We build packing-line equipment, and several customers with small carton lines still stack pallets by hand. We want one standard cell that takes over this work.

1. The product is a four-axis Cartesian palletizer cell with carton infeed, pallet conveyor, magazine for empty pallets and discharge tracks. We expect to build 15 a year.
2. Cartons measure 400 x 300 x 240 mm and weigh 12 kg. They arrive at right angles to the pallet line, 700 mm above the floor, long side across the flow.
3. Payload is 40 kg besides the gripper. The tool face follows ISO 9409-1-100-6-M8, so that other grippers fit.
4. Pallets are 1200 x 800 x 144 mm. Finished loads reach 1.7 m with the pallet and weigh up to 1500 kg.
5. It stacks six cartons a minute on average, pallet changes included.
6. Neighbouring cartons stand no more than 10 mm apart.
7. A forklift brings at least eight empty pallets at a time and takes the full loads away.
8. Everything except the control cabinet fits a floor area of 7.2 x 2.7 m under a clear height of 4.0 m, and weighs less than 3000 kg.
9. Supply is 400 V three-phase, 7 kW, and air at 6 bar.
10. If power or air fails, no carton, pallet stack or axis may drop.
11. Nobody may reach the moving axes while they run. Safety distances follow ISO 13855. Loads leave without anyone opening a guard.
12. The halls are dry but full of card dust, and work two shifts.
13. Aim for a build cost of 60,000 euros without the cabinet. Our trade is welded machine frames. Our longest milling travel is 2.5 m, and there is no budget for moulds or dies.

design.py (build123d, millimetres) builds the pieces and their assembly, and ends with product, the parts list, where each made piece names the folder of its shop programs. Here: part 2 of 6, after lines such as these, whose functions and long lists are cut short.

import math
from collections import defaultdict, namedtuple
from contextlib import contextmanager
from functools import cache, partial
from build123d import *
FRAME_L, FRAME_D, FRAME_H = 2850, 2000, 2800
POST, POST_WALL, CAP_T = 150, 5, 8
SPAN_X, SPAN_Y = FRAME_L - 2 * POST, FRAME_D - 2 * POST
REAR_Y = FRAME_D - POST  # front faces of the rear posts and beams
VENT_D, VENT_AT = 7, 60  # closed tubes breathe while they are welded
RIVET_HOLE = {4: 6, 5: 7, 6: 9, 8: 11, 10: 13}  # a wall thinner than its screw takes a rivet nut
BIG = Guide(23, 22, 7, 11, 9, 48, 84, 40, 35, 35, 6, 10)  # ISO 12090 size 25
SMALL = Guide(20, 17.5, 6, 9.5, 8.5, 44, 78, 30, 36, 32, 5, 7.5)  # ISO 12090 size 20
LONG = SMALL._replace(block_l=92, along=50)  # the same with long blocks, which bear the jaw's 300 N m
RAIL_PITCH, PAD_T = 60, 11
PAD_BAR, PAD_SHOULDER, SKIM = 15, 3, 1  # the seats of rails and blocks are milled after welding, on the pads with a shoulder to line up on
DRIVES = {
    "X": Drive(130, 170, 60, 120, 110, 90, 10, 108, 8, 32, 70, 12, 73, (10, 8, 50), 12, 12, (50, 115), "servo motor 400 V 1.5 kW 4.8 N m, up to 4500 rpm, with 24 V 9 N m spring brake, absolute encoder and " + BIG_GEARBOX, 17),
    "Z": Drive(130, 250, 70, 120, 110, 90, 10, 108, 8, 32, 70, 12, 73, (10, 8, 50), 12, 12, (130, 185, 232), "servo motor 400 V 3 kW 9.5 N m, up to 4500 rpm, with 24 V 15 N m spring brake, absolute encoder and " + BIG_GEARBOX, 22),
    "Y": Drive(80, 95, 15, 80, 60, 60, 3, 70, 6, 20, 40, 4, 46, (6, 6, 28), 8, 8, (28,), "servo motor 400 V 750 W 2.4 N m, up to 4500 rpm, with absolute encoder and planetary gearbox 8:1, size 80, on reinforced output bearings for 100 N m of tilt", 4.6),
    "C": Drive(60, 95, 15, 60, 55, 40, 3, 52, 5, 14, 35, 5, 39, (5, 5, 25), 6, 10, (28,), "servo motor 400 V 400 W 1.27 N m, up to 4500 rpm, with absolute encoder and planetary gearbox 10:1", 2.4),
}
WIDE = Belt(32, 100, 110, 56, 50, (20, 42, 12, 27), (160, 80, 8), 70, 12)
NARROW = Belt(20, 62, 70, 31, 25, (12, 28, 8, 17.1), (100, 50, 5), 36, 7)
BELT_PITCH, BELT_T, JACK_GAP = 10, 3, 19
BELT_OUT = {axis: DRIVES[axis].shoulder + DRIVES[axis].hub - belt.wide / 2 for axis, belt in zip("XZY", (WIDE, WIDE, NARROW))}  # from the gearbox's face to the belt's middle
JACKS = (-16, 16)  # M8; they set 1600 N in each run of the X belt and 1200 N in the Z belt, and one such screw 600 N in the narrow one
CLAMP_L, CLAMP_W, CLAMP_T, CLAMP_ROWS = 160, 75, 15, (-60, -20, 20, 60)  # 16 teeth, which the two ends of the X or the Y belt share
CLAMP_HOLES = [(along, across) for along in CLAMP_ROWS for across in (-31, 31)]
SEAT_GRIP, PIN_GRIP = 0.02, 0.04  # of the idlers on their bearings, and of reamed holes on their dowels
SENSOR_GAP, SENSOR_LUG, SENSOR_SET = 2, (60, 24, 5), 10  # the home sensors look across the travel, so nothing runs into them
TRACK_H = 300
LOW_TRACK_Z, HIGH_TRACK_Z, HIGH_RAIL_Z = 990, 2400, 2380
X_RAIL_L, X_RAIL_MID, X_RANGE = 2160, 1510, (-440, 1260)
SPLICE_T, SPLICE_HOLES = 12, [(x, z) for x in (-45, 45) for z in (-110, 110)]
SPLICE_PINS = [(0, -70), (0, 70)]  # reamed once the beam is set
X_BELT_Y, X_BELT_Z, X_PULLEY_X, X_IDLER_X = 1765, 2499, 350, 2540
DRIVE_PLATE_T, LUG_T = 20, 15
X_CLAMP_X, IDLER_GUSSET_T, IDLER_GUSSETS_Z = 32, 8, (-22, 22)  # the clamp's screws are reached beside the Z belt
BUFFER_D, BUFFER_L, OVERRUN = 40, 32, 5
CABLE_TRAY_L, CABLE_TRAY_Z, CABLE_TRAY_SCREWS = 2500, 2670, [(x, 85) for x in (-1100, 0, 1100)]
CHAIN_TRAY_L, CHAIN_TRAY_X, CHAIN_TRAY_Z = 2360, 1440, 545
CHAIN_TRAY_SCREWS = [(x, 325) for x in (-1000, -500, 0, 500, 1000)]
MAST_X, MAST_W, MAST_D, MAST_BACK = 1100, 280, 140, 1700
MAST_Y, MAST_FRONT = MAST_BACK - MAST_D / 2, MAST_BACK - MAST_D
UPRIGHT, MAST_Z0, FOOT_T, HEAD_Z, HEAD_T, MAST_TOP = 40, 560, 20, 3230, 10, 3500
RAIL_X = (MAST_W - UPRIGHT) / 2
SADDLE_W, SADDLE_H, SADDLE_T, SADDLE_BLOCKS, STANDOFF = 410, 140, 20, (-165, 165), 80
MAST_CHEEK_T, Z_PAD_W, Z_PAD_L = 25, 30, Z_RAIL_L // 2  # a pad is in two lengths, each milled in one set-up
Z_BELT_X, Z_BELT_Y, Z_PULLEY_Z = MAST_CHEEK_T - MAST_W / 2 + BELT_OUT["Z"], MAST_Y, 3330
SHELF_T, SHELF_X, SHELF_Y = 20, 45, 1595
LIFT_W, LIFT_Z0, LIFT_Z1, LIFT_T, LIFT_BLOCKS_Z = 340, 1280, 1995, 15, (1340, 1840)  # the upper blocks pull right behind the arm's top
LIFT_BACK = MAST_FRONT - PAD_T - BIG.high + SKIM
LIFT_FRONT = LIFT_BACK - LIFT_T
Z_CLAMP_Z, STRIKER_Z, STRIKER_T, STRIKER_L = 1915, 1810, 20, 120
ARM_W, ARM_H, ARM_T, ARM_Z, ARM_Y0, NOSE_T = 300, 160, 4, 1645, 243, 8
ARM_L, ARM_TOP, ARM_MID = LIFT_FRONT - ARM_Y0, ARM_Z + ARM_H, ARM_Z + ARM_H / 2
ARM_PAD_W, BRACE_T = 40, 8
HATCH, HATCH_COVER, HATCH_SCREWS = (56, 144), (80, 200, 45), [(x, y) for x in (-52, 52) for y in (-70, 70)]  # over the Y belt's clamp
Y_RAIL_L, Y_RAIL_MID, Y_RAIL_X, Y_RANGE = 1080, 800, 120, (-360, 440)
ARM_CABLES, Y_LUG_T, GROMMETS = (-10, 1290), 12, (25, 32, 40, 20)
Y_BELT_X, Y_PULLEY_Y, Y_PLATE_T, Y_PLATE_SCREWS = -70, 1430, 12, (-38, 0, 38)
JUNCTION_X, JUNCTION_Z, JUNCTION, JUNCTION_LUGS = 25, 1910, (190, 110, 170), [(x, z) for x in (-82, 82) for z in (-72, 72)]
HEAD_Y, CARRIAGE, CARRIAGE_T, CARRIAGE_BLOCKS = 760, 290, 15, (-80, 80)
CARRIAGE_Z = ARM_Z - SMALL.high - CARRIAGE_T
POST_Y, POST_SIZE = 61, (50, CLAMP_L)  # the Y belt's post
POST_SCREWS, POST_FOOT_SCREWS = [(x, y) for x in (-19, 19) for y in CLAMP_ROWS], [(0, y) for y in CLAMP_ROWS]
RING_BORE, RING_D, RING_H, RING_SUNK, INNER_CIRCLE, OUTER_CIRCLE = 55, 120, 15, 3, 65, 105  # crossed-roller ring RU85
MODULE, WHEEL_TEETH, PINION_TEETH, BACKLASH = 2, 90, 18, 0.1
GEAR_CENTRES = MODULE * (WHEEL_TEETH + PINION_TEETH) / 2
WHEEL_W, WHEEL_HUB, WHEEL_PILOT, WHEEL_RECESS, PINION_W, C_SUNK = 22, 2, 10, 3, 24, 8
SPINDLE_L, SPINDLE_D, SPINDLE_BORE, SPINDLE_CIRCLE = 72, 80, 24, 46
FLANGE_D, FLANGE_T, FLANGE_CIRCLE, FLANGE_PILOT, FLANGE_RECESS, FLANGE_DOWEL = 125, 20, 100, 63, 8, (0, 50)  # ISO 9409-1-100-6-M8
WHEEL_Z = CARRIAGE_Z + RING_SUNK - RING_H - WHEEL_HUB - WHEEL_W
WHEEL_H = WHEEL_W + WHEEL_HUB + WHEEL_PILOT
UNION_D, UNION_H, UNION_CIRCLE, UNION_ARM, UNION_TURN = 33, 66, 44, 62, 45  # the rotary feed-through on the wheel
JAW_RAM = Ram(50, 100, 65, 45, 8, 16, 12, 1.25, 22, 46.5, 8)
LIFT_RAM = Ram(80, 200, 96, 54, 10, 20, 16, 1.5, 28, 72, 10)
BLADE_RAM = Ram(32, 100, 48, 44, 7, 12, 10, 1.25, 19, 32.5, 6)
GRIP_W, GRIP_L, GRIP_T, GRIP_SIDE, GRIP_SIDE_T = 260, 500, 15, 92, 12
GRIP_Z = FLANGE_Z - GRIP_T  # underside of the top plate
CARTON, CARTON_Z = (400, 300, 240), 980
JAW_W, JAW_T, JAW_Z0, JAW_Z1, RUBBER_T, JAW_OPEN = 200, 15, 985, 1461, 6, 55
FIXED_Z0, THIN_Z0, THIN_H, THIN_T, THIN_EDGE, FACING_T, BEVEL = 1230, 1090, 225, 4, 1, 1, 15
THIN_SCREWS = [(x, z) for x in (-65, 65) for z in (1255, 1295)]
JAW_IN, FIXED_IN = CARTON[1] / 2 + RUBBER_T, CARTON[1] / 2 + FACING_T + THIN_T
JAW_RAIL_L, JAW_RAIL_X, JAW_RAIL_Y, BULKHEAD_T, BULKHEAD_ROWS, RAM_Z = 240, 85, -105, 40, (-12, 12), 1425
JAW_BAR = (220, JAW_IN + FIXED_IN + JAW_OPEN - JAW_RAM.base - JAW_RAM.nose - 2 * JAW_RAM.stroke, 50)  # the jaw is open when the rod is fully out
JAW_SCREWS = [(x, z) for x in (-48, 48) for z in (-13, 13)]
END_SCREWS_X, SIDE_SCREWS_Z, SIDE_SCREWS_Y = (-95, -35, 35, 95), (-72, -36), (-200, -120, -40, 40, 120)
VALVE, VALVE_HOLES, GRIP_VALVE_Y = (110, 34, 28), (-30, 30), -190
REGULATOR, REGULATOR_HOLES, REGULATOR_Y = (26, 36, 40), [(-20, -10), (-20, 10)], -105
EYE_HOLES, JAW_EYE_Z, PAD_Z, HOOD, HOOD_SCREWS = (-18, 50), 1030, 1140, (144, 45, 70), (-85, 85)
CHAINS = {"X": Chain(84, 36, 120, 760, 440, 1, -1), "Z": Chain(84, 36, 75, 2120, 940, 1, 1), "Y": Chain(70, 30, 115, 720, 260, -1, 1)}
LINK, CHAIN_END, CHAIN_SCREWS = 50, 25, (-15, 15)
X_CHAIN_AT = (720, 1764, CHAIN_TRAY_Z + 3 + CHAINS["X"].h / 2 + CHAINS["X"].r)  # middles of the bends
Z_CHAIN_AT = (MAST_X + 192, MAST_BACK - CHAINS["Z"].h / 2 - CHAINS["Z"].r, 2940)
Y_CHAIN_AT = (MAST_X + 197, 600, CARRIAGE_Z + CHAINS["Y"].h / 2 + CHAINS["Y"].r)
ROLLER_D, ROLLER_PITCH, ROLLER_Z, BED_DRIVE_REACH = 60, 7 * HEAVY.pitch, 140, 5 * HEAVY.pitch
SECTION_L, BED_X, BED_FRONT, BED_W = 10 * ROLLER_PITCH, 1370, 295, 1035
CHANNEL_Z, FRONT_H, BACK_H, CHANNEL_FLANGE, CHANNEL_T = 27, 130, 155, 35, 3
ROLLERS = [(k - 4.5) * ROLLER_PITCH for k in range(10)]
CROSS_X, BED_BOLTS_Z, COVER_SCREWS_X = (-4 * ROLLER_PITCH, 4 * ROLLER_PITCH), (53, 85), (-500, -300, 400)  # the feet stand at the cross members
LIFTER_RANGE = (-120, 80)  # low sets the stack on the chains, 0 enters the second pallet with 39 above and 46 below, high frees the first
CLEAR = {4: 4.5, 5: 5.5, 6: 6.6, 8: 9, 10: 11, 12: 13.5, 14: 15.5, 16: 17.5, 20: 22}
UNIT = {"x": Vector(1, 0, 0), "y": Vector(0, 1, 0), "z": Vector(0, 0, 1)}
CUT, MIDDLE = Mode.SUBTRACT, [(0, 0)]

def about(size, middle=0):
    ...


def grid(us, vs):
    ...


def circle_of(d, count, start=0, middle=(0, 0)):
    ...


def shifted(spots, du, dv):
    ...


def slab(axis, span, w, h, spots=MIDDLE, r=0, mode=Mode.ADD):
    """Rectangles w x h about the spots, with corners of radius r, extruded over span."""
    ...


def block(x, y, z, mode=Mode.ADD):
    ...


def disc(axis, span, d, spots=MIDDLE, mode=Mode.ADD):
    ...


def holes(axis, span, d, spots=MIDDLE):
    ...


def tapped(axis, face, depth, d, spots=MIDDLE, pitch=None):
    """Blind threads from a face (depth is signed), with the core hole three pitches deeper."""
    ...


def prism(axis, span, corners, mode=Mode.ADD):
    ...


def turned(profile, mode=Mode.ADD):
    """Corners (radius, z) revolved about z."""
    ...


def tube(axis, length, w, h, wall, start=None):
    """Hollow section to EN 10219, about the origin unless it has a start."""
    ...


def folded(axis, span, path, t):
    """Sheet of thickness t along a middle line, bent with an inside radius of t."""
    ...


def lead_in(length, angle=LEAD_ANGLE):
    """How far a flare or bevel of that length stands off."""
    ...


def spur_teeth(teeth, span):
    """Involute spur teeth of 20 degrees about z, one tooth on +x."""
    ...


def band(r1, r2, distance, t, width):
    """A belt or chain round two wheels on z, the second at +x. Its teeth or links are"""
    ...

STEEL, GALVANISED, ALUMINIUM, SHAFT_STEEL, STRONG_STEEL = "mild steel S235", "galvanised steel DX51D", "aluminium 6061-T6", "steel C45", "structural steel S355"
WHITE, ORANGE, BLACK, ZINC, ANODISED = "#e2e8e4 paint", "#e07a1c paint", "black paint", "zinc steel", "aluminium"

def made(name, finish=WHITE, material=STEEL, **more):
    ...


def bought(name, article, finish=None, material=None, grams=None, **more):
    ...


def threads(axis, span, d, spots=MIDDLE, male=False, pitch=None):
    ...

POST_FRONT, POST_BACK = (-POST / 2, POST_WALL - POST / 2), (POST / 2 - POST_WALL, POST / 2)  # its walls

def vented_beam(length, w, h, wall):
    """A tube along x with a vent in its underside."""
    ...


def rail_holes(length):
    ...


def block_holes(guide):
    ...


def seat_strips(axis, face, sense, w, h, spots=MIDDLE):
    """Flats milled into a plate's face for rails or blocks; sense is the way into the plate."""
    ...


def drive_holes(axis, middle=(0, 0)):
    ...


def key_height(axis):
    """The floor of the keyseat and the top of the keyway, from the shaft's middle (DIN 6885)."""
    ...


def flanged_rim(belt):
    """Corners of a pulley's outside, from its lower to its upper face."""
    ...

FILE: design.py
@cache
def toothed_pulley(belt, axis):
    """About the belt's middle; its hub reaches back through the plate to the shaft's shoulder."""
    d = DRIVES[axis]
    bore, half, hub = d.shaft / 2 + 0.01, belt.wide / 2, round(0.9 * d.shaft)
    back = half - d.hub
    with BuildPart() as part:
        turned([(bore, back + 1), (bore + 1, back), (hub, back), (hub, -half), *flanged_rim(belt), (bore, half)])
        holes("z", (2 - half, half - 2), 5, circle_of(belt.d, belt.teeth))
        block((0, key_height(axis)[1]), about(d.key[0]), (back, half), CUT)
    return part.part


bought("Wide pulley", "toothed pulley AT10, 32 teeth, for a 50 belt, with hub, bore 32 H7 with keyway", ZINC, "steel")(partial(toothed_pulley, WIDE, "X"))
bought("Narrow pulley", "toothed pulley AT10, 20 teeth, for a 25 belt, with hub, bore 20 H7 with keyway", ZINC, "steel")(partial(toothed_pulley, NARROW, "Y"))


def idler_wheel(belt):
    """A plain flanged wheel with a bearing seat in each face."""
    _, outside, width, _ = belt.bearing
    seat, bore, half = (outside - SEAT_GRIP) / 2, outside / 2 - 2, belt.wide / 2
    inside = [(seat + 0.5, half), (seat, half - 0.5), (seat, half - width), (bore, half - width)]
    turned([*flanged_rim(belt), *inside, *[(r, -z) for r, z in inside[::-1]]])


@made("Wide idler", ANODISED, ALUMINIUM)
def make_wide_idler():
    with BuildPart() as part:
        idler_wheel(WIDE)
    return part.part


@made("Narrow idler", ANODISED, ALUMINIUM)
def make_narrow_idler():
    with BuildPart() as part:
        idler_wheel(NARROW)
    return part.part


def yoke_back(belt):
    """From an idler's middle to the outside of the wall that the jack screws pull."""
    return belt.yoke[0] / 2 + belt.offset


def yoke_slice(belt):
    """A slice of tube round the idler, whose pin lies along z; the belt leaves toward +x."""
    long, wide, wall = belt.yoke
    tube("y", belt.slice, long, wide, wall)
    holes("z", about(wide), belt.bearing[0] - PIN_GRIP, [(belt.offset, 0)])
    return (-long / 2, wall - long / 2)


def jack_threads(belt, d, spots):
    return threads("x", (-belt.yoke[0] / 2, belt.yoke[2] - belt.yoke[0] / 2), d, spots)


@made("Wide yoke", ZINC, threads=jack_threads(WIDE, 8, grid(JACKS, [0])))
def make_wide_yoke():
    with BuildPart() as part:
        holes("x", yoke_slice(WIDE), 8, grid(JACKS, [0]))
    return part.part


@made("Narrow yoke", ZINC, threads=jack_threads(NARROW, 8, MIDDLE))
def make_narrow_yoke():
    with BuildPart() as part:
        holes("x", yoke_slice(NARROW), 8)
    return part.part


def spacer_lengths(belt):
    """Between the bearings, and between each bearing and the yoke."""
    return belt.wide - 2 * belt.bearing[2], (belt.yoke[1] - 2 * belt.yoke[2] - belt.wide) / 2 - 0.05


def spacer_bush(belt, length):
    disc("z", about(length), math.floor(belt.bearing[3]) - 1)
    holes("z", about(length), belt.bearing[0] + 0.2)


@made("Wide inner spacer", "steel", SHAFT_STEEL)
def make_wide_inner_spacer():
    with BuildPart() as part:
        spacer_bush(WIDE, spacer_lengths(WIDE)[0])
    return part.part


@made("Wide outer spacer", "steel", SHAFT_STEEL)
def make_wide_outer_spacer():
    with BuildPart() as part:
        spacer_bush(WIDE, spacer_lengths(WIDE)[1])
    return part.part


@made("Narrow inner spacer", "steel", SHAFT_STEEL)
def make_narrow_inner_spacer():
    with BuildPart() as part:
        spacer_bush(NARROW, spacer_lengths(NARROW)[0])
    return part.part


@made("Narrow outer spacer", "steel", SHAFT_STEEL)
def make_narrow_outer_spacer():
    with BuildPart() as part:
        spacer_bush(NARROW, spacer_lengths(NARROW)[1])
    return part.part


@cache
def bearing_ring(belt, outer):
    bore, outside, width, split = belt.bearing
    with BuildPart() as part:
        disc("z", (0, width), outside if outer else split)
        holes("z", (0, width), split + 0.6 if outer else bore)
    return part.part


for size, belt, number in (("Wide", WIDE, 6004), ("Narrow", NARROW, 6001)):
    article = "ball bearing {}-2RS C3, {} x {} x {}".format(number, *belt.bearing[:3])
    bought(f"{size} inner ring", article, "steel", "bearing steel")(partial(bearing_ring, belt, False))
    bought(f"{size} outer ring", article, "steel", "bearing steel")(partial(bearing_ring, belt, True))

Z_IDLER_Z = MAST_Z0 + FOOT_T + JACK_GAP + yoke_back(WIDE)
Y_IDLER_Y = ARM_Y0 + JACK_GAP + yoke_back(NARROW)


@cache
def closed_band(r1, r2, distance, t, width):
    with BuildPart() as part:
        band(r1, r2, distance, t, width)
    return part.part


for axis, belt, distance in (("X", WIDE, X_IDLER_X - X_PULLEY_X), ("Z", WIDE, Z_PULLEY_Z - Z_IDLER_Z), ("Y", NARROW, Y_PULLEY_Y - Y_IDLER_Y)):
    bought(f"{axis} belt", f"toothed belt AT10, {belt.belt} wide, polyurethane with steel cords", "#d3dde0 plastic", "TPU")(partial(closed_band, belt.d / 2, belt.d / 2, distance, BELT_T, belt.belt))


CLAMP_GROOVES = [x + (BELT_PITCH - CLAMP_L) / 2 for x in range(0, CLAMP_L, BELT_PITCH)]


@cache
def wide_clamp(hole):
    with BuildPart() as part:
        slab("z", (0, CLAMP_T), CLAMP_L, CLAMP_W)
        slab("z", (0, BELT_T), CLAMP_L, WIDE.belt + 1, mode=CUT)
        slab("z", (0, BELT_T + 2.5), 5, WIDE.belt + 1, grid(CLAMP_GROOVES, [0]), mode=CUT)
        holes("z", (0, CLAMP_T), hole, CLAMP_HOLES)
    return part.part


bought("Wide belt clamp", "toothed clamp plate for a 50 AT10 belt", "aluminium", "aluminium")(partial(wide_clamp, CLEAR[6]))
bought("Tapped belt clamp", "toothed clamp plate for a 50 AT10 belt, tapped M6", "aluminium", "aluminium", threads=threads("z", (0, CLAMP_T), 6, CLAMP_HOLES))(partial(wide_clamp, 6))


@bought("Narrow belt clamp", "toothed clamp plate for a 25 AT10 belt", "aluminium", "aluminium")
def make_narrow_belt_clamp():
    with BuildPart() as part:
        slab("z", (0, CLAMP_T), *POST_SIZE)
        slab("z", (0, BELT_T), NARROW.belt + 1, CLAMP_L, mode=CUT)
        slab("z", (0, BELT_T + 2.5), NARROW.belt + 1, 5, grid([0], CLAMP_GROOVES), mode=CUT)
        holes("z", (0, CLAMP_T), CLEAR[5], POST_SCREWS)
    return part.part


def ram_holes(ram):
    return grid(about(ram.spacing), about(ram.spacing))


def ram_reach(ram, out):
    """From a cylinder's back to its rod's shoulder, with the rod so far out."""
    return ram.base + ram.stroke + ram.nose + out


@cache
def ram_body(ram):
    """Its back is at z = 0 and the rod leaves along +z."""
    length = ram.base + ram.stroke
    with BuildPart() as part:
        slab("z", (0, length), ram.size, ram.size, r=6)
        holes("z", (8, length - 8), ram.bore)
        holes("z", (8, length), ram.rod + 0.1)
        holes("z", (0, 18), ram.screw, ram_holes(ram))
    return part.part


@cache
def ram_piston(ram, out):
    shoulder = ram_reach(ram, out)
    with BuildPart() as part:
        disc("z", (out + 8.1, out + ram.base - 8.1), ram.bore - 0.1)
        disc("z", (out + 10, shoulder), ram.rod)
        disc("z", (shoulder, shoulder + ram.thread_l), ram.thread)
    return part.part


for case, piston, ram, out, switches, grams in (("Jaw cylinder", "Jaw piston", JAW_RAM, JAW_RAM.stroke - JAW_OPEN, "three", 900), ("Lifter body", "Lifter ram", LIFT_RAM, LIFTER_RANGE[1], "three", 2600),
                                                ("Blade slide body", "Blade slide ram", BLADE_RAM, 0, "two", 450)):
    article = f"compact air cylinder ISO 21287, bore {ram.bore}, stroke {ram.stroke}, 6 bar, with {switches} reed switches"
    rod_end = (ram_reach(ram, out), ram_reach(ram, out) + ram.thread_l)
    bought(case, article, "aluminium", "aluminium", grams, threads=threads("z", (0, 18), ram.screw, ram_holes(ram)))(partial(ram_body, ram))
    bought(piston, article, "chrome", "steel", threads=threads("z", rod_end, ram.thread, male=True, pitch=ram.pitch))(partial(ram_piston, ram, out))


@cache
def buffer(d, length):
    with BuildPart() as part:
        turned([(0, -10), (4, -10), (4, 0), (d / 2, 0), (d / 2, length - 6), (d / 2 - 5, length), (0, length)])
    return part.part


SMALL_BUFFER = (25, 20)
bought("Buffer", "polyurethane buffer 40 x 32 with M8 stud", "black plastic", "polyurethane", threads=threads("z", (0, -10), 8, male=True))(partial(buffer, BUFFER_D, BUFFER_L))
bought("Small buffer", "polyurethane buffer 25 x 20 with M8 stud", "black plastic", "polyurethane", threads=threads("z", (0, -10), 8, male=True))(partial(buffer, *SMALL_BUFFER))


SENSOR_THREAD, SENSOR_TAIL = (-43, 0), -53


@bought("Home sensor", "inductive sensor M12 x 1, 24 V PNP, range 4 on all metals", "chrome", "brass", 35, threads=threads("z", SENSOR_THREAD, 12, male=True, pitch=1))
def make_home_sensor():
    """Its face is at z = 0."""
    with BuildPart() as part:
        disc("z", SENSOR_THREAD, 12)
        disc("z", (SENSOR_TAIL, SENSOR_THREAD[0]), 9)
    return part.part


def sensor_lug():
    """About the sensor, which two nuts set and lock; the end at +x is welded on."""
    reach, w, t = SENSOR_LUG
    prism("z", (-t, 0), [(-w / 2, -w / 2, 6), (reach, -w / 2), (reach, w / 2), (-w / 2, w / 2, 6)])
    holes("z", (-t, 0), 12.5)


@made("Track sensor lug")
def make_track_sensor_lug():
    with BuildPart() as part:
        sensor_lug()
    return part.part


@made("Sensor lug", ORANGE)
def make_sensor_lug():
    with BuildPart() as part:
        sensor_lug()
    return part.part


def chain_screws(axis, moving):
    """The two screws of a cable chain's end link, in its own x and y."""
    chain = CHAINS[axis]
    return grid([(chain.moving if moving else chain.fixed) - CHAIN_END], CHAIN_SCREWS)


def chain_floor(axis, moving):
    """The outer and the inner face of an end link's floor, in its own z."""
    chain = CHAINS[axis]
    run, side = (1, chain.moving_side) if moving else (-1, chain.fixed_side)
    face = run * (chain.r + side * chain.h / 2)
    return face, face - run * side * 7


def chain_outline(c, pattern):
    """Corners round a chain; pattern lists (way along a link, distance from its middle line)."""
    bend = round(math.pi * c.r / LINK)
    pins = [(c.fixed - k * (c.fixed / (c.fixed // LINK)), -c.r) for k in range(c.fixed // LINK)]
    pins += circle_of(2 * c.r, 2 * bend, 90)[bend:0:-1]
    pins += [(k * (c.moving / (c.moving // LINK)), c.r) for k in range(c.moving // LINK + 1)]
    sides = {1: [], -1: []}
    for a, b in zip(map(Vector, pins), map(Vector, pins[1:])):
        out = (b - a).normalized().cross(UNIT["z"])
        for side, corners in sides.items():
            corners += [tuple(a + (b - a) * share + out * side * off)[:2] for share, off in pattern]
    return sides[1] + sides[-1][::-1]


@cache
def cable_chain(axis):
    """About the middle of its bend, both runs toward +x: the fixed one below, the moving one above. Links are"""
    c = CHAINS[axis]
    half = c.h / 2
    with BuildPart() as part:
        prism("y", about(c.w), chain_outline(c, [(0.08, half - 8), (0.14, half), (0.86, half), (0.92, half - 8)]))
        prism("y", about(c.w - 12), chain_outline(c, [(0.18, half + 2), (0.18, half - 3), (0.82, half - 3), (0.82, half + 2)]), CUT)
        for moving, run in ((False, c.fixed), (True, c.moving)):
            slab("x", (run - 2 * CHAIN_END, run), c.w - 12, c.h + 4, [(0, c.r if moving else -c.r)], mode=CUT)
        end_floor(axis, False, c.w)
    return part.part


def end_floor(axis, moving, width):
    run = CHAINS[axis].moving if moving else CHAINS[axis].fixed
    block((run - 2 * CHAIN_END, run), about(width), chain_floor(axis, moving))
    holes("z", chain_floor(axis, moving), 6, chain_screws(axis, moving))


@cache
def chain_end(axis):
    """The bracket that the moving end's link is pinned to."""
    with BuildPart() as part:
        end_floor(axis, True, CHAINS[axis].w - 12)
    return part.part


for axis, c in CHAINS.items():
    article = f"cable chain {c.w} x {c.h}, pitch {LINK}, radius {c.r}, with end brackets"
    for moving, name, make in ((False, "cable chain", cable_chain), (True, "chain end", chain_end)):
        bought(f"{axis} {name}", article, "black plastic", "PA6", threads=threads("z", chain_floor(axis, moving), 6, chain_screws(axis, moving)))(partial(make, axis))


# ---------------------------------------------------------------- X axis


@made("Low track beam")
def make_low_track_beam():
    with BuildPart() as part:
        tube("x", SPAN_X - 2, POST, TRACK_H, POST_WALL)
        holes("y", POST_FRONT, RIVET_HOLE[8], shifted(CHAIN_TRAY_SCREWS, CHAIN_TRAY_X - FRAME_L / 2, CHAIN_TRAY_Z - LOW_TRACK_Z))
    return part.part


@made("High track beam")
def make_high_track_beam():
    with BuildPart() as part:
        vented_beam(SPAN_X, POST, TRACK_H, POST_WALL)
    return part.part


@made("Splice plate")
def make_splice_plate():
    """Welded on the low track beam's end and screwed to the post, so that the beam can be set parallel to the high one and then pinned."""
    with BuildPart() as part:
        prism("y", about(SPLICE_T), [(-68, -140, 6), (68, -140, 6), (68, -90, 6), (135, -90, 6), (135, 90, 6), (68, 90, 6), (68, 140, 6), (-68, 140, 6)])
        holes("y", about(SPLICE_T), 12, SPLICE_HOLES)
        holes("y", about(SPLICE_T), 8 - PIN_GRIP, SPLICE_PINS)
    return part.part


def rail_pad(length, rail, w, guide, offset=0):
    """A flat bar along x, its rail seat at z = 0 and the bar below it; the rail lies against the shoulder on -y."""
    shoulder = offset - guide.w / 2
    prism("x", about(length), [(-w / 2, -PAD_T), (w / 2, -PAD_T), (w / 2, 0), (shoulder, 0), (shoulder, PAD_SHOULDER), (-w / 2, PAD_SHOULDER)])
    holes("z", (-PAD_T, 0), guide.screw, shifted(rail_holes(rail), 0, offset))


@made("X rail pad")
def make_x_rail_pad():
    with BuildPart() as part:
        rail_pad(X_RAIL_L, X_RAIL_L, 40, BIG)
    return part.part


@made("X drive plate")
def make_x_drive_plate():
    with BuildPart() as part:
        prism("z", (0, DRIVE_PLATE_T), [(-68, -65, 15), (68, -65, 15), (68, REAR_Y - X_BELT_Y), (-68, REAR_Y - X_BELT_Y)])
        holes("z", (0, DRIVE_PLATE_T), DRIVES["X"].pilot)
        holes("z", (0, DRIVE_PLATE_T), CLEAR[DRIVES["X"].screw], drive_holes("X"))
    return part.part


@made("X idler lug")
def make_x_idler_lug():
    with BuildPart() as part:
        prism("x", (0, LUG_T), [(-40, -30, 8), (REAR_Y - X_BELT_Y, -70), (REAR_Y - X_BELT_Y, 38), (-40, 30, 8)])
        holes("x", (0, LUG_T), CLEAR[8], grid(JACKS, [0]))
    return part.part


@made("Idler gusset")
def make_idler_gusset():
    """Ties the idler's lug back to the post, from the corner between lug and beam"""
    with BuildPart() as part:
        prism("z", about(IDLER_GUSSET_T), [(8, 0), (140, 0), (140, -12), (12, -110), (0, -110), (0, -8)])
    return part.part


SADDLE_Y = MAST_BACK + STANDOFF + SADDLE_T / 2


@made("X buffer lug")
def make_x_buffer_lug():
    with BuildPart() as part:
        prism("x", about(LUG_T), [(-24, -24, 8), (REAR_Y - SADDLE_Y, -24), (REAR_Y - SADDLE_Y, 70), (-24, 38, 8)])
        holes("x", about(LUG_T), 8)
    return part.part


@bought("Cable tray", "slotted wall cable tray 110 x 65, galvanised, 2500 long", ZINC, "steel")
def make_cable_tray():
    """Its back lies on the rear top beam at y = 0."""
    with BuildPart() as part:
        folded("x", about(CABLE_TRAY_L), [(-0.75, 100), (-0.75, 0.75), (-110, 0.75), (-110, 65)], 1.5)
        slab("y", (-112, -108), 28, 8, [((k - 19.5) * 60, 36) for k in range(40)], r=3, mode=CUT)
        holes("y", (-1.5, 0), CLEAR[5], CABLE_TRAY_SCREWS)
    return part.part


def chain_seat(axis, moving):
    """The middle of a chain's end link's mounting face, in the cell."""
    return chain_place(axis) * Pos(chain_screws(axis, moving)[0][0], 0, chain_floor(axis, moving)[0])


def chain_place(axis):
    at, runs, moving = {"X": (X_CHAIN_AT, (1, 0, 0), (0, 0, 1)), "Z": (Z_CHAIN_AT, (0, 0, -1), (0, -1, 0)), "Y": (Y_CHAIN_AT, (0, 1, 0), (0, 0, -1))}[axis]
    return Plane(at, runs, moving).location


@made("Chain tray")
def make_chain_tray():
    """Hangs from the low track beam at y = 0 and carries the X cable chain."""
    seat = chain_seat("X", False).position
    with BuildPart() as part:
        folded("x", about(CHAIN_TRAY_L), [(-1.5, 350), (-1.5, 1.5), (-136.5, 1.5), (-136.5, 24)], 3)
        holes("y", (-3, 0), CLEAR[8], CHAIN_TRAY_SCREWS)
        holes("z", (0, 3), CLEAR[6], [(seat.X - CHAIN_TRAY_X, seat.Y - REAR_Y + s) for s in CHAIN_SCREWS])
    return part.part


# ---------------------------------------------------------------- mast


@made("Mast upright", ORANGE)
def make_mast_upright():
    with BuildPart() as part:
        tube("z", HEAD_Z - MAST_Z0 - FOOT_T, UPRIGHT, MAST_D, 4, start=0)
        holes("y", (MAST_D / 2 - 4, MAST_D / 2), VENT_D, [(0, VENT_AT)])
    return part.part


@made("Mast foot", ORANGE)
def make_mast_foot():
    with BuildPart() as part:
        slab("z", (0, FOOT_T), MAST_W, MAST_D, r=6)
        holes("z", (0, FOOT_T), CLEAR[8], [(Z_BELT_X, Z_BELT_Y - MAST_Y + s) for s in JACKS])
    return part.part


@made("Mast head plate", ORANGE)
def make_mast_head_plate():
    with BuildPart() as part:
        slab("z", (0, HEAD_T), MAST_W, MAST_D + 12, [(0, 6)])
        slab("z", (0, HEAD_T), 190, MAST_D, [(0, -12)], r=6, mode=CUT)
    return part.part


CHEEK_CABLE, CHEEK_FOOT = (30, 95), HEAD_Z + HEAD_T - Z_PULLEY_Z


def mast_cheek():
    """About the lift pulley's axis."""
    block((0, MAST_CHEEK_T), about(MAST_D), (CHEEK_FOOT, MAST_TOP - Z_PULLEY_Z))


@made("Drive cheek", ORANGE)
def make_drive_cheek():
    """The gearbox passes through it to its seat."""
    with BuildPart() as part:
        mast_cheek()
        holes("x", (0, MAST_CHEEK_T), DRIVES["Z"].gear_d + 2)
        holes("x", (0, MAST_CHEEK_T), GROMMETS[1], [CHEEK_CABLE])
    return part.part


@made("Z drive seat", ORANGE)
def make_z_drive_seat():
    """Inside the drive cheek, so that the pulley runs close to the gearbox's bearings"""
    with BuildPart() as part:
        prism("x", (0, DRIVE_PLATE_T), [(-MAST_D / 2, CHEEK_FOOT), (MAST_D / 2, CHEEK_FOOT), (MAST_D / 2, 70, 10), (-MAST_D / 2, 70, 10)])
        holes("x", (0, DRIVE_PLATE_T), DRIVES["Z"].pilot)
        holes("x", (0, DRIVE_PLATE_T), CLEAR[DRIVES["Z"].screw], drive_holes("Z"))
    return part.part


@made("Plain cheek", ORANGE)
def make_plain_cheek():
    with BuildPart() as part:
        mast_cheek()
    return part.part


@made("Mast crown", ORANGE)
def make_mast_crown():
    with BuildPart() as part:
        vented_beam(MAST_W - 2 * MAST_CHEEK_T, MAST_D, UPRIGHT, 4)
    return part.part


@made("Z rail pad", ORANGE)
def make_z_rail_pad():
    with BuildPart() as part:
        rail_pad(Z_PAD_L, Z_PAD_L, Z_PAD_W, BIG)
    return part.part


@made("Mast standoff", ORANGE)
def make_mast_standoff():
    with BuildPart() as part:
        tube("x", MAST_W - 16, STANDOFF, 120, 6)
    return part.part


@made("Saddle", ORANGE)
def make_saddle():
    """Carries the mast on two X blocks."""
    with BuildPart() as part:
        slab("y", about(SADDLE_T), SADDLE_W, SADDLE_H, r=6)
        seat_strips("y", SADDLE_T / 2, -1, SADDLE_W, BIG.block_w + 4)
        for x in SADDLE_BLOCKS:
            holes("y", about(SADDLE_T), CLEAR[6], shifted(block_holes(BIG), x, 0))
    return part.part


X_TIE_T = X_BELT_Y - WIDE.d / 2 - BELT_T - MAST_BACK


@made("X belt tie", ORANGE)
def make_x_belt_tie():
    with BuildPart() as part:
        slab("y", (0, X_TIE_T), MAST_W - 24, 90, r=4)
        holes("y", (0, X_TIE_T), CLEAR[6], shifted(CLAMP_HOLES, X_CLAMP_X, 0))
    return part.part


@made("X chain shelf", ORANGE)
def make_x_chain_shelf():
    seat = chain_seat("X", True).position
    with BuildPart() as part:
        prism("z", (-5, 0), [(-130, 0), (130, 0), (130, 108, 6), (-60, 108, 6), (-130, 20, 6)])
        holes("z", (-5, 0), CLEAR[6], [(seat.X - MAST_X, seat.Y - MAST_BACK + s) for s in CHAIN_SCREWS])
    return part.part


@made("Z chain anchor", ORANGE)
def make_z_chain_anchor():
    with BuildPart() as part:
        slab("y", (0, 5), 130, 110, [(-20, 15)], r=6)
        holes("y", (0, 5), CLEAR[6], grid(CHAIN_SCREWS, [0]))
    return part.part


@made("Buffer shelf", ORANGE)
def make_buffer_shelf():
    """About its buffer; the right edge is welded to the upright."""
    with BuildPart() as part:
        edge = RAIL_X - UPRIGHT / 2 - SHELF_X
        prism("z", about(SHELF_T), [(-24, -24, 8), (edge, -24), (edge, 50), (-24, 24, 8)])
        holes("z", about(SHELF_T), 8)
    return part.part


# ---------------------------------------------------------------- lift carriage and arm

CHAIN_PLATE_SCREWS = grid([LIFT_W / 2 - 11], (1900, 1950))


@made("Lift plate", ORANGE)
def make_lift_plate():
    """About the arm's middle line; its back, on the Z blocks, is at y = 0."""
    span = (-LIFT_T, 0)
    with BuildPart() as part:
        slab("y", span, LIFT_W, LIFT_Z1 - LIFT_Z0, [(0, (LIFT_Z0 + LIFT_Z1) / 2 - ARM_MID)], r=8)
        seat_strips("y", 0, -1, BIG.block_w + 4, LIFT_Z1 - LIFT_Z0, grid((-RAIL_X, RAIL_X), [(LIFT_Z0 + LIFT_Z1) / 2 - ARM_MID]))
        slab("y", span, 170, 295, [(0, -260)], r=15, mode=CUT)
        slab("y", span, 280, 132, r=8, mode=CUT)  # the Y drive goes in here
        for x, z in grid((-RAIL_X, RAIL_X), LIFT_BLOCKS_Z):
            holes("y", span, CLEAR[6], shifted(block_holes(BIG), x, z - ARM_MID))
        holes("y", span, 6, [(Z_BELT_X + v, Z_CLAMP_Z + u - ARM_MID) for u, v in CLAMP_HOLES])
        holes("y", span, 6, shifted(JUNCTION_LUGS, JUNCTION_X, JUNCTION_Z - ARM_MID) + shifted(CHAIN_PLATE_SCREWS, 0, -ARM_MID))
    return part.part


@made("Lift striker", ORANGE)
def make_lift_striker():
    with BuildPart() as part:
        prism("z", (0, STRIKER_T), [(-35, 0), (45, 0), (45, STRIKER_L, 8), (-25, STRIKER_L, 8)])
    return part.part


Z_BLOCK_T, Z_CLAMPS = Z_BELT_Y - WIDE.d / 2 - BELT_T - LIFT_BACK, (0, -CLAMP_L - 5)


@made("Z belt block", ANODISED, ALUMINIUM)
def make_z_belt_block():
    """About the upper clamp, which carries the arm and is screwed through to the lift plate; each end of the belt has a whole clamp"""
    with BuildPart() as part:
        block((Z_CLAMPS[1] - CLAMP_L / 2, CLAMP_L / 2), about(CLAMP_W), (0, Z_BLOCK_T))
        holes("z", (0, Z_BLOCK_T), CLEAR[6], CLAMP_HOLES)
        tapped("z", Z_BLOCK_T, -17, 6, shifted(CLAMP_HOLES, Z_CLAMPS[1], 0))
    return part.part


@made("Z chain plate")
def make_z_chain_plate():
    seat = chain_seat("Z", True).position
    with BuildPart() as part:
        slab("y", (0, 4), 88, 240, [(0, -25)], r=6)
        holes("y", (0, 4), CLEAR[6], grid(CHAIN_SCREWS, [0]) + shifted(CHAIN_PLATE_SCREWS, MAST_X - seat.X, -seat.Z))
    return part.part


Y_PLATE_X = Y_BELT_X + BELT_OUT["Y"]  # the gearbox's face
SHELF_FOOT_X, SHELF_SCREWS_Y = 120, (880, 1080, 1280)


@made("Arm", ORANGE)
def make_arm():
    """A channel, open below, from the lift plate at y = 0."""
    side, top = (ARM_W - ARM_T) / 2, ARM_H - ARM_T / 2
    with BuildPart() as part:
        folded("y", (-ARM_L, 0), [(-side, 0), (-side, top), (side, top), (side, 0)], ARM_T)
        holes("z", (ARM_H - ARM_T, ARM_H), CLEAR[6], [(Y_PLATE_X - Y_PLATE_T / 2, Y_PULLEY_Y + s - LIFT_FRONT) for s in Y_PLATE_SCREWS])
        holes("z", (ARM_H - ARM_T, ARM_H), RIVET_HOLE[6], [(SHELF_FOOT_X, y - LIFT_FRONT) for y in SHELF_SCREWS_Y])
        holes("z", (ARM_H - ARM_T, ARM_H), GROMMETS[1], shifted([ARM_CABLES], 0, -LIFT_FRONT))
        hatch = (Y_BELT_X, HEAD_Y + POST_Y - LIFT_FRONT)
        slab("z", (ARM_H - ARM_T, ARM_H), *HATCH, [hatch], r=8, mode=CUT)
        holes("z", (ARM_H - ARM_T, ARM_H), RIVET_HOLE[5], shifted(HATCH_SCREWS, *hatch))
    return part.part


@made("Hatch cover", ORANGE)
def make_hatch_cover():
    (w, length, h), t = HATCH_COVER, 2
    top = h - t / 2
    with BuildPart() as part:
        folded("y", about(length - 5 * t), [(-w / 2 - 22, t / 2), (-w / 2, t / 2), (-w / 2, top), (w / 2, top), (w / 2, t / 2), (w / 2 + 22, t / 2)], t)
        folded("x", about(w - 5 * t), [(-length / 2, 1), (-length / 2, top), (length / 2, top), (length / 2, 1)], t)
        holes("z", (0, t), CLEAR[5], HATCH_SCREWS)
    return part.part


@made("Arm nose", ORANGE)
def make_arm_nose():
    with BuildPart() as part:
        prism("y", (-NOSE_T, 0), [(-ARM_W / 2, 0), (ARM_W / 2, 0), (ARM_W / 2, ARM_H, 8), (-ARM_W / 2, ARM_H, 8)])
        holes("y", (-NOSE_T, 0), CLEAR[8], [(Y_BELT_X, ARM_H / 2)])
    return part.part


ARM_PAD_X = ARM_W / 2 - ARM_T - ARM_PAD_W / 2


@made("Y rail pad", ORANGE)
def make_y_rail_pad():
    with BuildPart() as part:
        rail_pad(Y_RAIL_L + 20, Y_RAIL_L, ARM_PAD_W, SMALL, ARM_PAD_X - Y_RAIL_X)
    return part.part


@made("Arm brace", ORANGE)
def make_arm_brace():
    """From the corner between the lift plate and the arm's underside."""
    with BuildPart() as part:
        prism("x", about(BRACE_T), [(0, 90), (-305, 90, 8), (-305, -15, 8), (-35, -355, 8), (0, -355)])
        prism("x", about(BRACE_T), [(-45, -25, 12), (-235, -25, 12), (-45, -265, 12)], CUT)
    return part.part


Y_BUFFER_Z, Y_BUFFER = 1668, (-6, 0)


@made("Y buffer lug", ORANGE)
def make_y_buffer_lug():
    """About the Y belt's line, at the buffer's height; the left edge is welded to the arm's side"""
    edge = ARM_T - ARM_W / 2 - Y_BELT_X
    with BuildPart() as part:
        prism("y", about(Y_LUG_T), [(edge, -8), (-20, -8), (-14, -16), (37, -16, 4), (37, 16, 4), (-28, 16, 6), (edge, 50)])
        holes("y", about(Y_LUG_T), 8, [Y_BUFFER])
    return part.part


@made("Y drive plate", ANODISED, ALUMINIUM)
def make_y_drive_plate():
    """Hangs from the arm's top by three screws"""
    top = ARM_H / 2 - ARM_T
    with BuildPart() as part:
        prism("x", (-Y_PLATE_T, 0), [(-50, -48, 10), (50, -48, 10), (50, top), (-50, top)])
        holes("x", (-Y_PLATE_T, 0), DRIVES["Y"].pilot)
        holes("x", (-Y_PLATE_T, 0), CLEAR[6], drive_holes("Y"))
        tapped("z", top, -14, 6, grid([-Y_PLATE_T / 2], Y_PLATE_SCREWS))
    return part.part


@made("Y chain shelf", ZINC, GALVANISED)
def make_y_chain_shelf():
    """Stands on the arm and carries the fixed run of the Y cable chain."""
    seat = chain_seat("Y", False).position
    top, middle = seat.Z - ARM_TOP, SHELF_SCREWS_Y[1]
    with BuildPart() as part:
        folded("y", about(500), [(-16, 1.5), (24, 1.5), (24, top - 1.5), (115, top - 1.5)], 3)
        holes("z", (0, 3), CLEAR[6], [(0, y - middle) for y in SHELF_SCREWS_Y])
        holes("z", (top - 3, top), CLEAR[6], [(seat.X - MAST_X - SHELF_FOOT_X + s, seat.Y - middle) for s in CHAIN_SCREWS])
    return part.part


@bought("Junction box", "junction box IP65 with 24 V input and output module", "light grey paint", "aluminium", 2200)
def make_junction_box():
    w, d, h = JUNCTION
    with BuildPart() as part:
        slab("y", (-d, -10), w, h, r=8)
        slab("y", (14 - d, 15 - d), w, h, mode=CUT)
        slab("y", (-d, -10), w - 3, h - 3, r=7)
        disc("y", (-10, 0), 16, JUNCTION_LUGS)
        holes("y", (-d, 0), CLEAR[6], JUNCTION_LUGS)
        holes("y", (-d, -14), 12, JUNCTION_LUGS)
    return part.part


@cache
def grommet(r):
    with BuildPart() as part:
        turned([(r - 3, -8), (r, -8), (r, 0), (r + 4, 0), (r + 4, 2), (r - 3, 2, 1)])
    return part.part


for d in GROMMETS:
    bought(f"Grommet {d}", f"cable grommet for a {d} hole", "black rubber", "rubber EPDM")(partial(grommet, d / 2))


# ---------------------------------------------------------------- head

TRAY_SCREWS, HEAD_CABLES = [(108, -128), (132, -128)], (68, -108)
PINION_AT, UNION_SCREW = (0, -GEAR_CENTRES), circle_of(2 * UNION_ARM, 1, UNION_TURN)


def carriage_block_holes():
    return [(x + v, y + u) for x, y in grid((-Y_RAIL_X, Y_RAIL_X), CARRIAGE_BLOCKS) for u, v in block_holes(SMALL)]

@made("Head carriage", ANODISED, ALUMINIUM)
def make_head_carriage():
    span = (0, CARRIAGE_T)
    with BuildPart() as part:
        slab("z", span, CARRIAGE, CARRIAGE, r=10)
        holes("z", span, 92)
        holes("z", (0, RING_SUNK), RING_D + 0.04)
        holes("z", span, 5, circle_of(OUTER_CIRCLE, 8, 22.5) + UNION_SCREW)
        holes("z", span, DRIVES["C"].pilot, [PINION_AT])
        holes("z", span, CLEAR[5], drive_holes("C", PINION_AT) + carriage_block_holes())
        holes("z", (CARRIAGE_T - C_SUNK, CARRIAGE_T), DRIVES["C"].gear_d + 2, [PINION_AT])
        holes("z", span, CLEAR[6], shifted(POST_FOOT_SCREWS, Y_BELT_X, POST_Y))
        holes("z", span, 6, TRAY_SCREWS)
        holes("z", span, GROMMETS[2], [HEAD_CABLES])
    return part.part


Y_POST_H = ARM_MID - NARROW.d / 2 - BELT_T - CARRIAGE_Z - CARRIAGE_T


@made("Y belt post", ANODISED, ALUMINIUM)
def make_y_belt_post():
    """Reaches up to the Y belt and meets the buffers"""
    with BuildPart() as part:
        slab("z", (0, Y_POST_H), *POST_SIZE)
        tapped("z", Y_POST_H, -12, 5, POST_SCREWS)
        tapped("z", 0, 17, 6, POST_FOOT_SCREWS)
    return part.part


@made("Y chain tray", ZINC)
def make_y_chain_tray():
    """Under the head carriage, about its middle; it passes outside the arm's brace."""
    seat = chain_seat("Y", True).position
    x, y = seat.X - MAST_X, seat.Y - HEAD_Y
    with BuildPart() as part:
        prism("z", (-4, 0), [(96, -145, 4), (x + 36, -145, 8), (x + 36, y + 28, 8), (x - 35, y + 28, 8), (x - 35, -110, 6), (96, -110, 4)])
        holes("z", (-4, 0), CLEAR[6], TRAY_SCREWS + [(x + s, y) for s in CHAIN_SCREWS])
    return part.part


RING = "crossed-roller bearing RU85, 55 x 120 x 15, sealed"
RING_SCREWS = circle_of(INNER_CIRCLE, 8, 22.5)


def ring_race(inside, outside, hole, bolts):
    disc("z", (0, RING_H), outside)
    holes("z", (0, RING_H), inside)
    holes("z", (0, RING_H), hole, circle_of(bolts, 8, 22.5))


@bought("Slewing outer ring", RING, "steel", "bearing steel")
def make_slewing_outer_ring():
    with BuildPart() as part:
        ring_race(86.1, RING_D, CLEAR[5], OUTER_CIRCLE)
        turned([(43, 3.5), (47.05, 7.5), (43, 11.5)], CUT)
        holes("z", (0, 5.4), 9.5, circle_of(OUTER_CIRCLE, 8, 22.5))
    return part.part


@bought("Slewing inner ring", RING, "steel", "bearing steel", threads=threads("z", (0, RING_H), 5, RING_SCREWS))
def make_slewing_inner_ring():
    with BuildPart() as part:
        ring_race(RING_BORE, 86, 5, INNER_CIRCLE)
        turned([(42.9, 3.6), (46.9, 7.5), (42.9, 11.4)])
    return part.part


SPINDLE_SCREWS, SPINDLE_PIN, WHEEL_SEAT, SPINDLE_SEAT = circle_of(SPINDLE_CIRCLE, 4, 45), (SPINDLE_CIRCLE / 2, 0), WHEEL_RECESS + 6, FLANGE_RECESS + 9
WHEEL_TOP = [(RING_BORE / 2 - 1, WHEEL_H), (RING_BORE / 2 - 0.02, WHEEL_H - 1), (RING_BORE / 2 - 0.02, WHEEL_H - WHEEL_PILOT), (SPINDLE_D / 2, WHEEL_H - WHEEL_PILOT), (SPINDLE_D / 2, WHEEL_W)]
WHEEL_BORE = [(SPINDLE_D / 2 + 0.5, 0), (SPINDLE_D / 2, 0.5), (SPINDLE_D / 2, WHEEL_RECESS), (SPINDLE_BORE / 2, WHEEL_RECESS), (SPINDLE_BORE / 2, WHEEL_H)]


@made("Turning wheel", "blackened steel", SHAFT_STEEL)
def make_turning_wheel():
    """Piloted in the slewing ring and screwed up into its tapped holes; the spindle sits in its recess."""
    with BuildPart() as part:
        spur_teeth(WHEEL_TEETH, (0, WHEEL_W))
        turned([(0, WHEEL_W), (0, WHEEL_H), *WHEEL_TOP])
        turned([(0, WHEEL_H), (0, 0), *WHEEL_BORE], CUT)
        holes("z", (0, WHEEL_H), CLEAR[5], RING_SCREWS)
        holes("z", (0, WHEEL_SEAT), 9.5, RING_SCREWS)
        tapped("z", WHEEL_RECESS, 17, 8, SPINDLE_SCREWS)
        holes("z", (0, WHEEL_RECESS + 12), 6, [SPINDLE_PIN])
        tapped("z", WHEEL_H, -10, 4, circle_of(UNION_CIRCLE, 4))
    return part.part


PINION_HUB_D = 26


@made("Turning pinion", "blackened steel", SHAFT_STEEL)
def make_turning_pinion():
    """Its hub stands on the shaft's shoulder at z = 0."""
    d = DRIVES["C"]
    with BuildPart() as part:
        spur_teeth(PINION_TEETH, (d.hub - PINION_W, d.hub))
        disc("z", (0, d.hub - PINION_W), PINION_HUB_D)
        holes("z", (0, d.hub), d.shaft)
        block((0, key_height("C")[1]), about(d.key[0]), (0, d.hub), CUT)
    return part.part


SPINDLE_WINDOW = 36
SPINDLE_PROFILE = [(FLANGE_D / 2 - 1, 0), (FLANGE_D / 2, 1), (FLANGE_D / 2, FLANGE_T), (SPINDLE_D / 2 - 0.02, FLANGE_T), (SPINDLE_D / 2 - 0.02, SPINDLE_L - 0.5), (SPINDLE_D / 2 - 0.5, SPINDLE_L)]
SPINDLE_INSIDE = [(FLANGE_PILOT / 2 + 0.5, 0), (FLANGE_PILOT / 2, 0.5), (FLANGE_PILOT / 2, FLANGE_RECESS), (SPINDLE_BORE / 2, FLANGE_RECESS), (SPINDLE_BORE / 2, SPINDLE_L)]


@made("Spindle", "blackened steel", SHAFT_STEEL)
def make_spindle():
    """Hollow for the gripper's hose and cable, which leave by the window; the tool flange, with its 63 H7 recess and 8 H7 pin hole, is at z = 0."""
    with BuildPart() as part:
        turned(SPINDLE_PROFILE + SPINDLE_INSIDE[::-1])
        holes("z", (0, FLANGE_T), 8, circle_of(FLANGE_CIRCLE, 6) + [FLANGE_DOWEL])
        holes("z", (0, SPINDLE_L), CLEAR[8], SPINDLE_SCREWS)
        holes("z", (0, SPINDLE_SEAT), 14, SPINDLE_SCREWS)
        holes("z", (SPINDLE_L - 11, SPINDLE_L), 6 - PIN_GRIP / 2, [SPINDLE_PIN])
        holes("y", (-SPINDLE_D / 2, 0), GROMMETS[3], [(0, SPINDLE_WINDOW)])
    return part.part


UNION = "rotary feed-through, one air passage for a 6 hose and a slip ring of 12 ways 24 V 2 A"
UNION_FOOT, UNION_ARM_Z = 4, CARRIAGE_Z + CARRIAGE_T - WHEEL_Z - WHEEL_H


@bought("Feed-through rotor", UNION, "steel", "steel")
def make_feed_through_rotor():
    with BuildPart() as part:
        disc("z", (0, UNION_FOOT), RING_BORE - 2)
        disc("z", (0, UNION_H - 6), 16)
        holes("z", (0, UNION_FOOT), CLEAR[4], circle_of(UNION_CIRCLE, 4))
    return part.part


@bought("Feed-through stator", UNION, "aluminium", "aluminium", 180)
def make_feed_through_stator():
    """A thin arm along +x keeps it from turning."""
    arm = (UNION_ARM_Z, UNION_ARM_Z + 2)
    with BuildPart() as part:
        disc("z", (UNION_FOOT + 1, UNION_H), UNION_D)
        slab("z", arm, UNION_ARM + 7, 14, [((UNION_ARM + 7) / 2, 0)], r=4)
        holes("z", (0, UNION_H - 5.9), 16.1)
        holes("z", arm, CLEAR[5], [(UNION_ARM, 0)])
    return part.part


# ---------------------------------------------------------------- gripper

FRONT_END_Y, BULKHEAD_Y, GRIP_SIDE_X = (GRIP_T - GRIP_L) / 2, FIXED_IN + JAW_T + BULKHEAD_T / 2, (GRIP_W - GRIP_SIDE_T) / 2
GRIP_HOSES = [(-50, -110), (50, -110)]
END_SCREWS = grid(END_SCREWS_X, [FRONT_END_Y] + [BULKHEAD_Y + y for y in BULKHEAD_ROWS])
SIDE_SCREWS = grid((-GRIP_SIDE_X, GRIP_SIDE_X), SIDE_SCREWS_Y)


@made("Gripper plate", ANODISED, ALUMINIUM)
def make_gripper_plate():
    span = (0, GRIP_T)
    with BuildPart() as part:
        slab("z", span, GRIP_W, GRIP_L, r=3)
        holes("z", span, FLANGE_PILOT)
        holes("z", span, 8 - PIN_GRIP, [FLANGE_DOWEL])
        holes("z", span, CLEAR[8], circle_of(FLANGE_CIRCLE, 6) + END_SCREWS)
        holes("z", span, CLEAR[6], SIDE_SCREWS)
        holes("z", span, SMALL.screw, grid((-JAW_RAIL_X, JAW_RAIL_X), [JAW_RAIL_Y + s for s, _ in rail_holes(JAW_RAIL_L)]))
        holes("z", span, 4, grid(VALVE_HOLES, [GRIP_VALVE_Y]) + shifted(REGULATOR_HOLES, 0, REGULATOR_Y))
        holes("z", span, GROMMETS[0], GRIP_HOSES)
    return part.part


CENTRING_BORE, CENTRING_H = 50, GRIP_T + FLANGE_RECESS - 2
CENTRING_PROFILE = [(FLANGE_PILOT / 2 - 1, CENTRING_H), (FLANGE_PILOT / 2 - 0.02, CENTRING_H - 1), (FLANGE_PILOT / 2 - 0.02, GRIP_T - 1), (FLANGE_PILOT / 2 + 0.03, GRIP_T - 2), (FLANGE_PILOT / 2 + 0.03, 0)]


@made("Centring ring", ANODISED, ALUMINIUM)
def make_centring_ring():
    """Pressed into the gripper plate from below; it enters the tool flange's recess"""
    with BuildPart() as part:
        turned([(CENTRING_BORE / 2, 0), (CENTRING_BORE / 2, CENTRING_H), *CENTRING_PROFILE])
    return part.part


def cross_plate(t, rows):
    """Hangs under the gripper plate, between the side plates."""
    w = GRIP_W - 2 * GRIP_SIDE_T
    slab("y", about(t), w, GRIP_SIDE, [(0, -GRIP_SIDE / 2)])
    tapped("z", 0, -18, 8, grid(END_SCREWS_X, rows))
    for side in (-1, 1):
        tapped("x", side * w / 2, -side * 15, 6, grid([0], SIDE_SCREWS_Z))


@made("Gripper end", ANODISED, ALUMINIUM)
def make_gripper_end():
    with BuildPart() as part:
        cross_plate(GRIP_T, [0])
    return part.part


@made("Gripper bulkhead", ANODISED, ALUMINIUM)
def make_gripper_bulkhead():
    """Backs the fixed jaw and the cylinder. Its faced top, under two rows of M8, stays shut to 800 N m; the grip puts 300 on it."""
    with BuildPart() as part:
        cross_plate(BULKHEAD_T, BULKHEAD_ROWS)
        holes("y", about(BULKHEAD_T), CLEAR[8], shifted(JAW_SCREWS + ram_holes(JAW_RAM), 0, RAM_Z - GRIP_Z))
    return part.part


@made("Gripper side", ANODISED, ALUMINIUM)
def make_gripper_side():
    with BuildPart() as part:
        span = about(GRIP_SIDE_T)
        prism("x", span, [(-GRIP_L / 2, 0), (GRIP_L / 2 - 10, 0), (GRIP_L / 2 - 10, -20, 6), (BULKHEAD_Y + BULKHEAD_T / 2 + 4, -GRIP_SIDE, 6), (-GRIP_L / 2, -GRIP_SIDE, 4)])
        slab("x", span, 170, 44, grid((-120, 70), [-GRIP_SIDE / 2]), r=12, mode=CUT)
        holes("x", span, CLEAR[6], grid((FRONT_END_Y, BULKHEAD_Y), SIDE_SCREWS_Z))
        tapped("z", 0, -17, 6, grid([0], SIDE_SCREWS_Y))
    return part.part


def jaw_plate(foot, window):
    """About the cylinder's axis; the gripping side is y = 0."""
    span, low, high = (0, JAW_T), foot - RAM_Z, JAW_Z1 - RAM_Z
    prism("y", span, [(-JAW_W / 2, low, 15), (JAW_W / 2, low, 15), (JAW_W / 2, high, 6), (-JAW_W / 2, high, 6)])
    slab("y", span, 50, window, [(0, -105 - window / 2)], r=18, mode=CUT)
    return span


@made("Fixed jaw", ANODISED, ALUMINIUM)
def make_fixed_jaw():
    with BuildPart() as part:
        span = jaw_plate(FIXED_Z0, 70)
        holes("y", span, 8, JAW_SCREWS + shifted(THIN_SCREWS, 0, -RAM_Z))
        holes("y", span, CLEAR[8], ram_holes(JAW_RAM))
    return part.part


@made("Jaw blade", ZINC, STRONG_STEEL)
def make_jaw_blade():
    """The gripping side is z = 0; the lower edge, at y = 0, is bevelled behind to slip past the next carton"""
    half, run = JAW_W / 2, (THIN_T - THIN_EDGE) / lead_in(1, BEVEL)
    with BuildPart() as part:
        slab("z", (0, THIN_T), JAW_W, THIN_H, [(0, THIN_H / 2)], r=10)
        slab("z", (0, THIN_T), 60, 130, [(0, THIN_H)], r=18, mode=CUT)
        prism("x", (-half, half), [(0, THIN_EDGE), (run, THIN_T), (0, THIN_T)], CUT)
        holes("z", (0, THIN_T), CLEAR[8], shifted(THIN_SCREWS, 0, -THIN_Z0))
    return part.part


@made("Blade facing", "dark grey rubber", "rubber NBR")
def make_blade_facing():
    with BuildPart() as part:
        slab("z", (-FACING_T, 0), JAW_W - 10, 120, [(0, 65)], r=10)
    return part.part


JAW_EYE_X = -sum(EYE_HOLES) / 2


@made("Moving jaw", ANODISED, ALUMINIUM)
def make_moving_jaw():
    with BuildPart() as part:
        span = jaw_plate(JAW_Z0, 90)
        holes("y", span, CLEAR[8], JAW_SCREWS)
        holes("y", span, 5, grid([s + JAW_EYE_X for s in EYE_HOLES] + list(HOOD_SCREWS), [JAW_EYE_Z - RAM_Z]))
        holes("y", span, 14, [(JAW_EYE_X, JAW_EYE_Z - RAM_Z)])
    return part.part


@made("Sensor hood", ZINC, GALVANISED)
def make_sensor_hood():
    """Over the photocell on the moving jaw, whose outer face is y = 0."""
    (w, d, h), t = HOOD, 2
    half = [(w / 2 + 23, t / 2), (w / 2, t / 2), (w / 2, d)]
    with BuildPart() as part:
        folded("z", about(h), half + [(-x, y) for x, y in half[::-1]], t)
        holes("y", (0, t), CLEAR[5], grid(HOOD_SCREWS, [0]))
        holes("y", about(t, d), 20, [(JAW_EYE_X, 0)])
    return part.part


@made("Jaw pad", "dark grey rubber", "rubber NBR")
def make_jaw_pad():
    with BuildPart() as part:
        slab("y", (-RUBBER_T, 0), JAW_W - 10, 160, r=10)
    return part.part


@made("Jaw bar", ANODISED, ALUMINIUM)
def make_jaw_bar():
    """Hangs from two guide blocks at z = 0; the cylinder pulls at its back"""
    w, d, h = JAW_BAR
    ram = RAM_Z - GRIP_Z + SMALL.high
    with BuildPart() as part:
        slab("z", (-h, 0), w, d)
        for x in (-JAW_RAIL_X, JAW_RAIL_X):
            holes("z", (-h, 0), CLEAR[5], [(x + v, u) for u, v in block_holes(LONG)])
        tapped("y", -d / 2, 18, 8, shifted(JAW_SCREWS, 0, ram))
        tapped("y", d / 2, -JAW_RAM.thread_l - 4, JAW_RAM.thread, [(0, ram)], JAW_RAM.pitch)
    return part.part


@bought("Grip regulator", "miniature air regulator G1/8, 0.5 to 6 bar, with reverse-flow check valve, locking knob and foot", "black plastic", "PA6", 80)
def make_grip_regulator():
    """Sets the jaw's force for the carton, from 90 to 1050 N; it sits in the closing line, so the valve keeps its pilot pressure"""
    w, d, h = REGULATOR
    with BuildPart() as part:
        slab("z", (0, h), w, d, r=3)
        slab("z", (0, 4), w, d, [(-w / 2, 0)], r=3)
        disc("x", (0, 30), 22, [(0, 16)])
        holes("z", (0, 4), CLEAR[4], REGULATOR_HOLES)
    return part.part


@bought("Air valve", "solenoid valve 5/3, G1/8, 24 V 2 W, with banjo throttles, and pilot check valves with manual bleed that hold its cylinder in the middle position", "aluminium", "aluminium", 220)
def make_air_valve():
    w, d, h = VALVE
    with BuildPart() as part:
        slab("z", (0, h), w - 36, d, r=2)
        slab("z", (3, h - 3), w, d - 8, r=4)
        disc("z", (h, h + 10), 12, grid((-16, 0, 16), [0]))
        holes("z", (0, h), CLEAR[4], grid(VALVE_HOLES, [0]))
    return part.part


def eye_foot():
    slab("z", (0, 8), 88, 30, [(16, 0)], r=4)
    holes("z", (0, 8), CLEAR[5], grid(EYE_HOLES, [0]))


@cache
def photocell():
    """It looks along -z, through a hole in what it is screwed to."""
    with BuildPart() as part:
        eye_foot()
        disc("z", (8, 40), 18)
        disc("z", (40, 58), 12)
    return part.part


bought("Photocell", "diffuse photoelectric sensor M18 with background suppression, 24 V PNP, on its foot", "black plastic", "PBT", 70)(partial(photocell))
bought("Safety beam", "retro-reflective single-beam safety sensor M18, type 2, 24 V, with test input, on its foot", "black plastic", "PBT", 70)(partial(photocell))


def eye_holes(axis, span, x, z):
    """A photocell's two tapped holes and the one that it looks through."""
    holes(axis, span, 5, shifted(grid(EYE_HOLES, [0]), x, z))
    holes(axis, span, 14, [(x, z)])


@bought("Reflector", "prism reflector 88 x 30", "black plastic", "acrylic")
def make_reflector():
    with BuildPart() as part:
        eye_foot()
    return part.part


@bought("Carton", "filled carton 400 x 300 x 240", "#a08560 paint", "card", 12000, prop=True)
def make_carton():
    with BuildPart() as part:
        slab("z", (0, CARTON[2]), *CARTON[:2], r=3)
        slab("z", (CARTON[2] - 1, CARTON[2]), CARTON[0], 2, mode=CUT)
    return part.part


# ---------------------------------------------------------------- pallet conveyor


def channel(axis, length, height, flange):
    """A C of sheet standing on z = 0, the outer face of its web at 0; flange is signed, across."""
    t, side = CHANNEL_T, math.copysign(1, flange)
    folded(axis, about(length), [(flange, t / 2), (side * t / 2, t / 2), (side * t / 2, height - t / 2), (flange, height - t / 2)], t)


FLANGE_MID = 21  # from the web to the holes in a flange


def bed_channel(height, side):
    """One side of a conveyor section; side is -1 at the front and 1 at the back."""
    web = (0, side * CHANNEL_T)
    channel("x", SECTION_L, height, side * CHANNEL_FLANGE)
    holes("y", web, CLEAR[8], grid(ROLLERS, [ROLLER_Z - CHANNEL_Z]))
    holes("z", (0, CHANNEL_T), CLEAR[10], grid(CROSS_X, [side * FLANGE_MID]))
    holes("z", (height - CHANNEL_T, height), RIVET_HOLE[6], grid(COVER_SCREWS_X, [side * FLANGE_MID]))
    return web
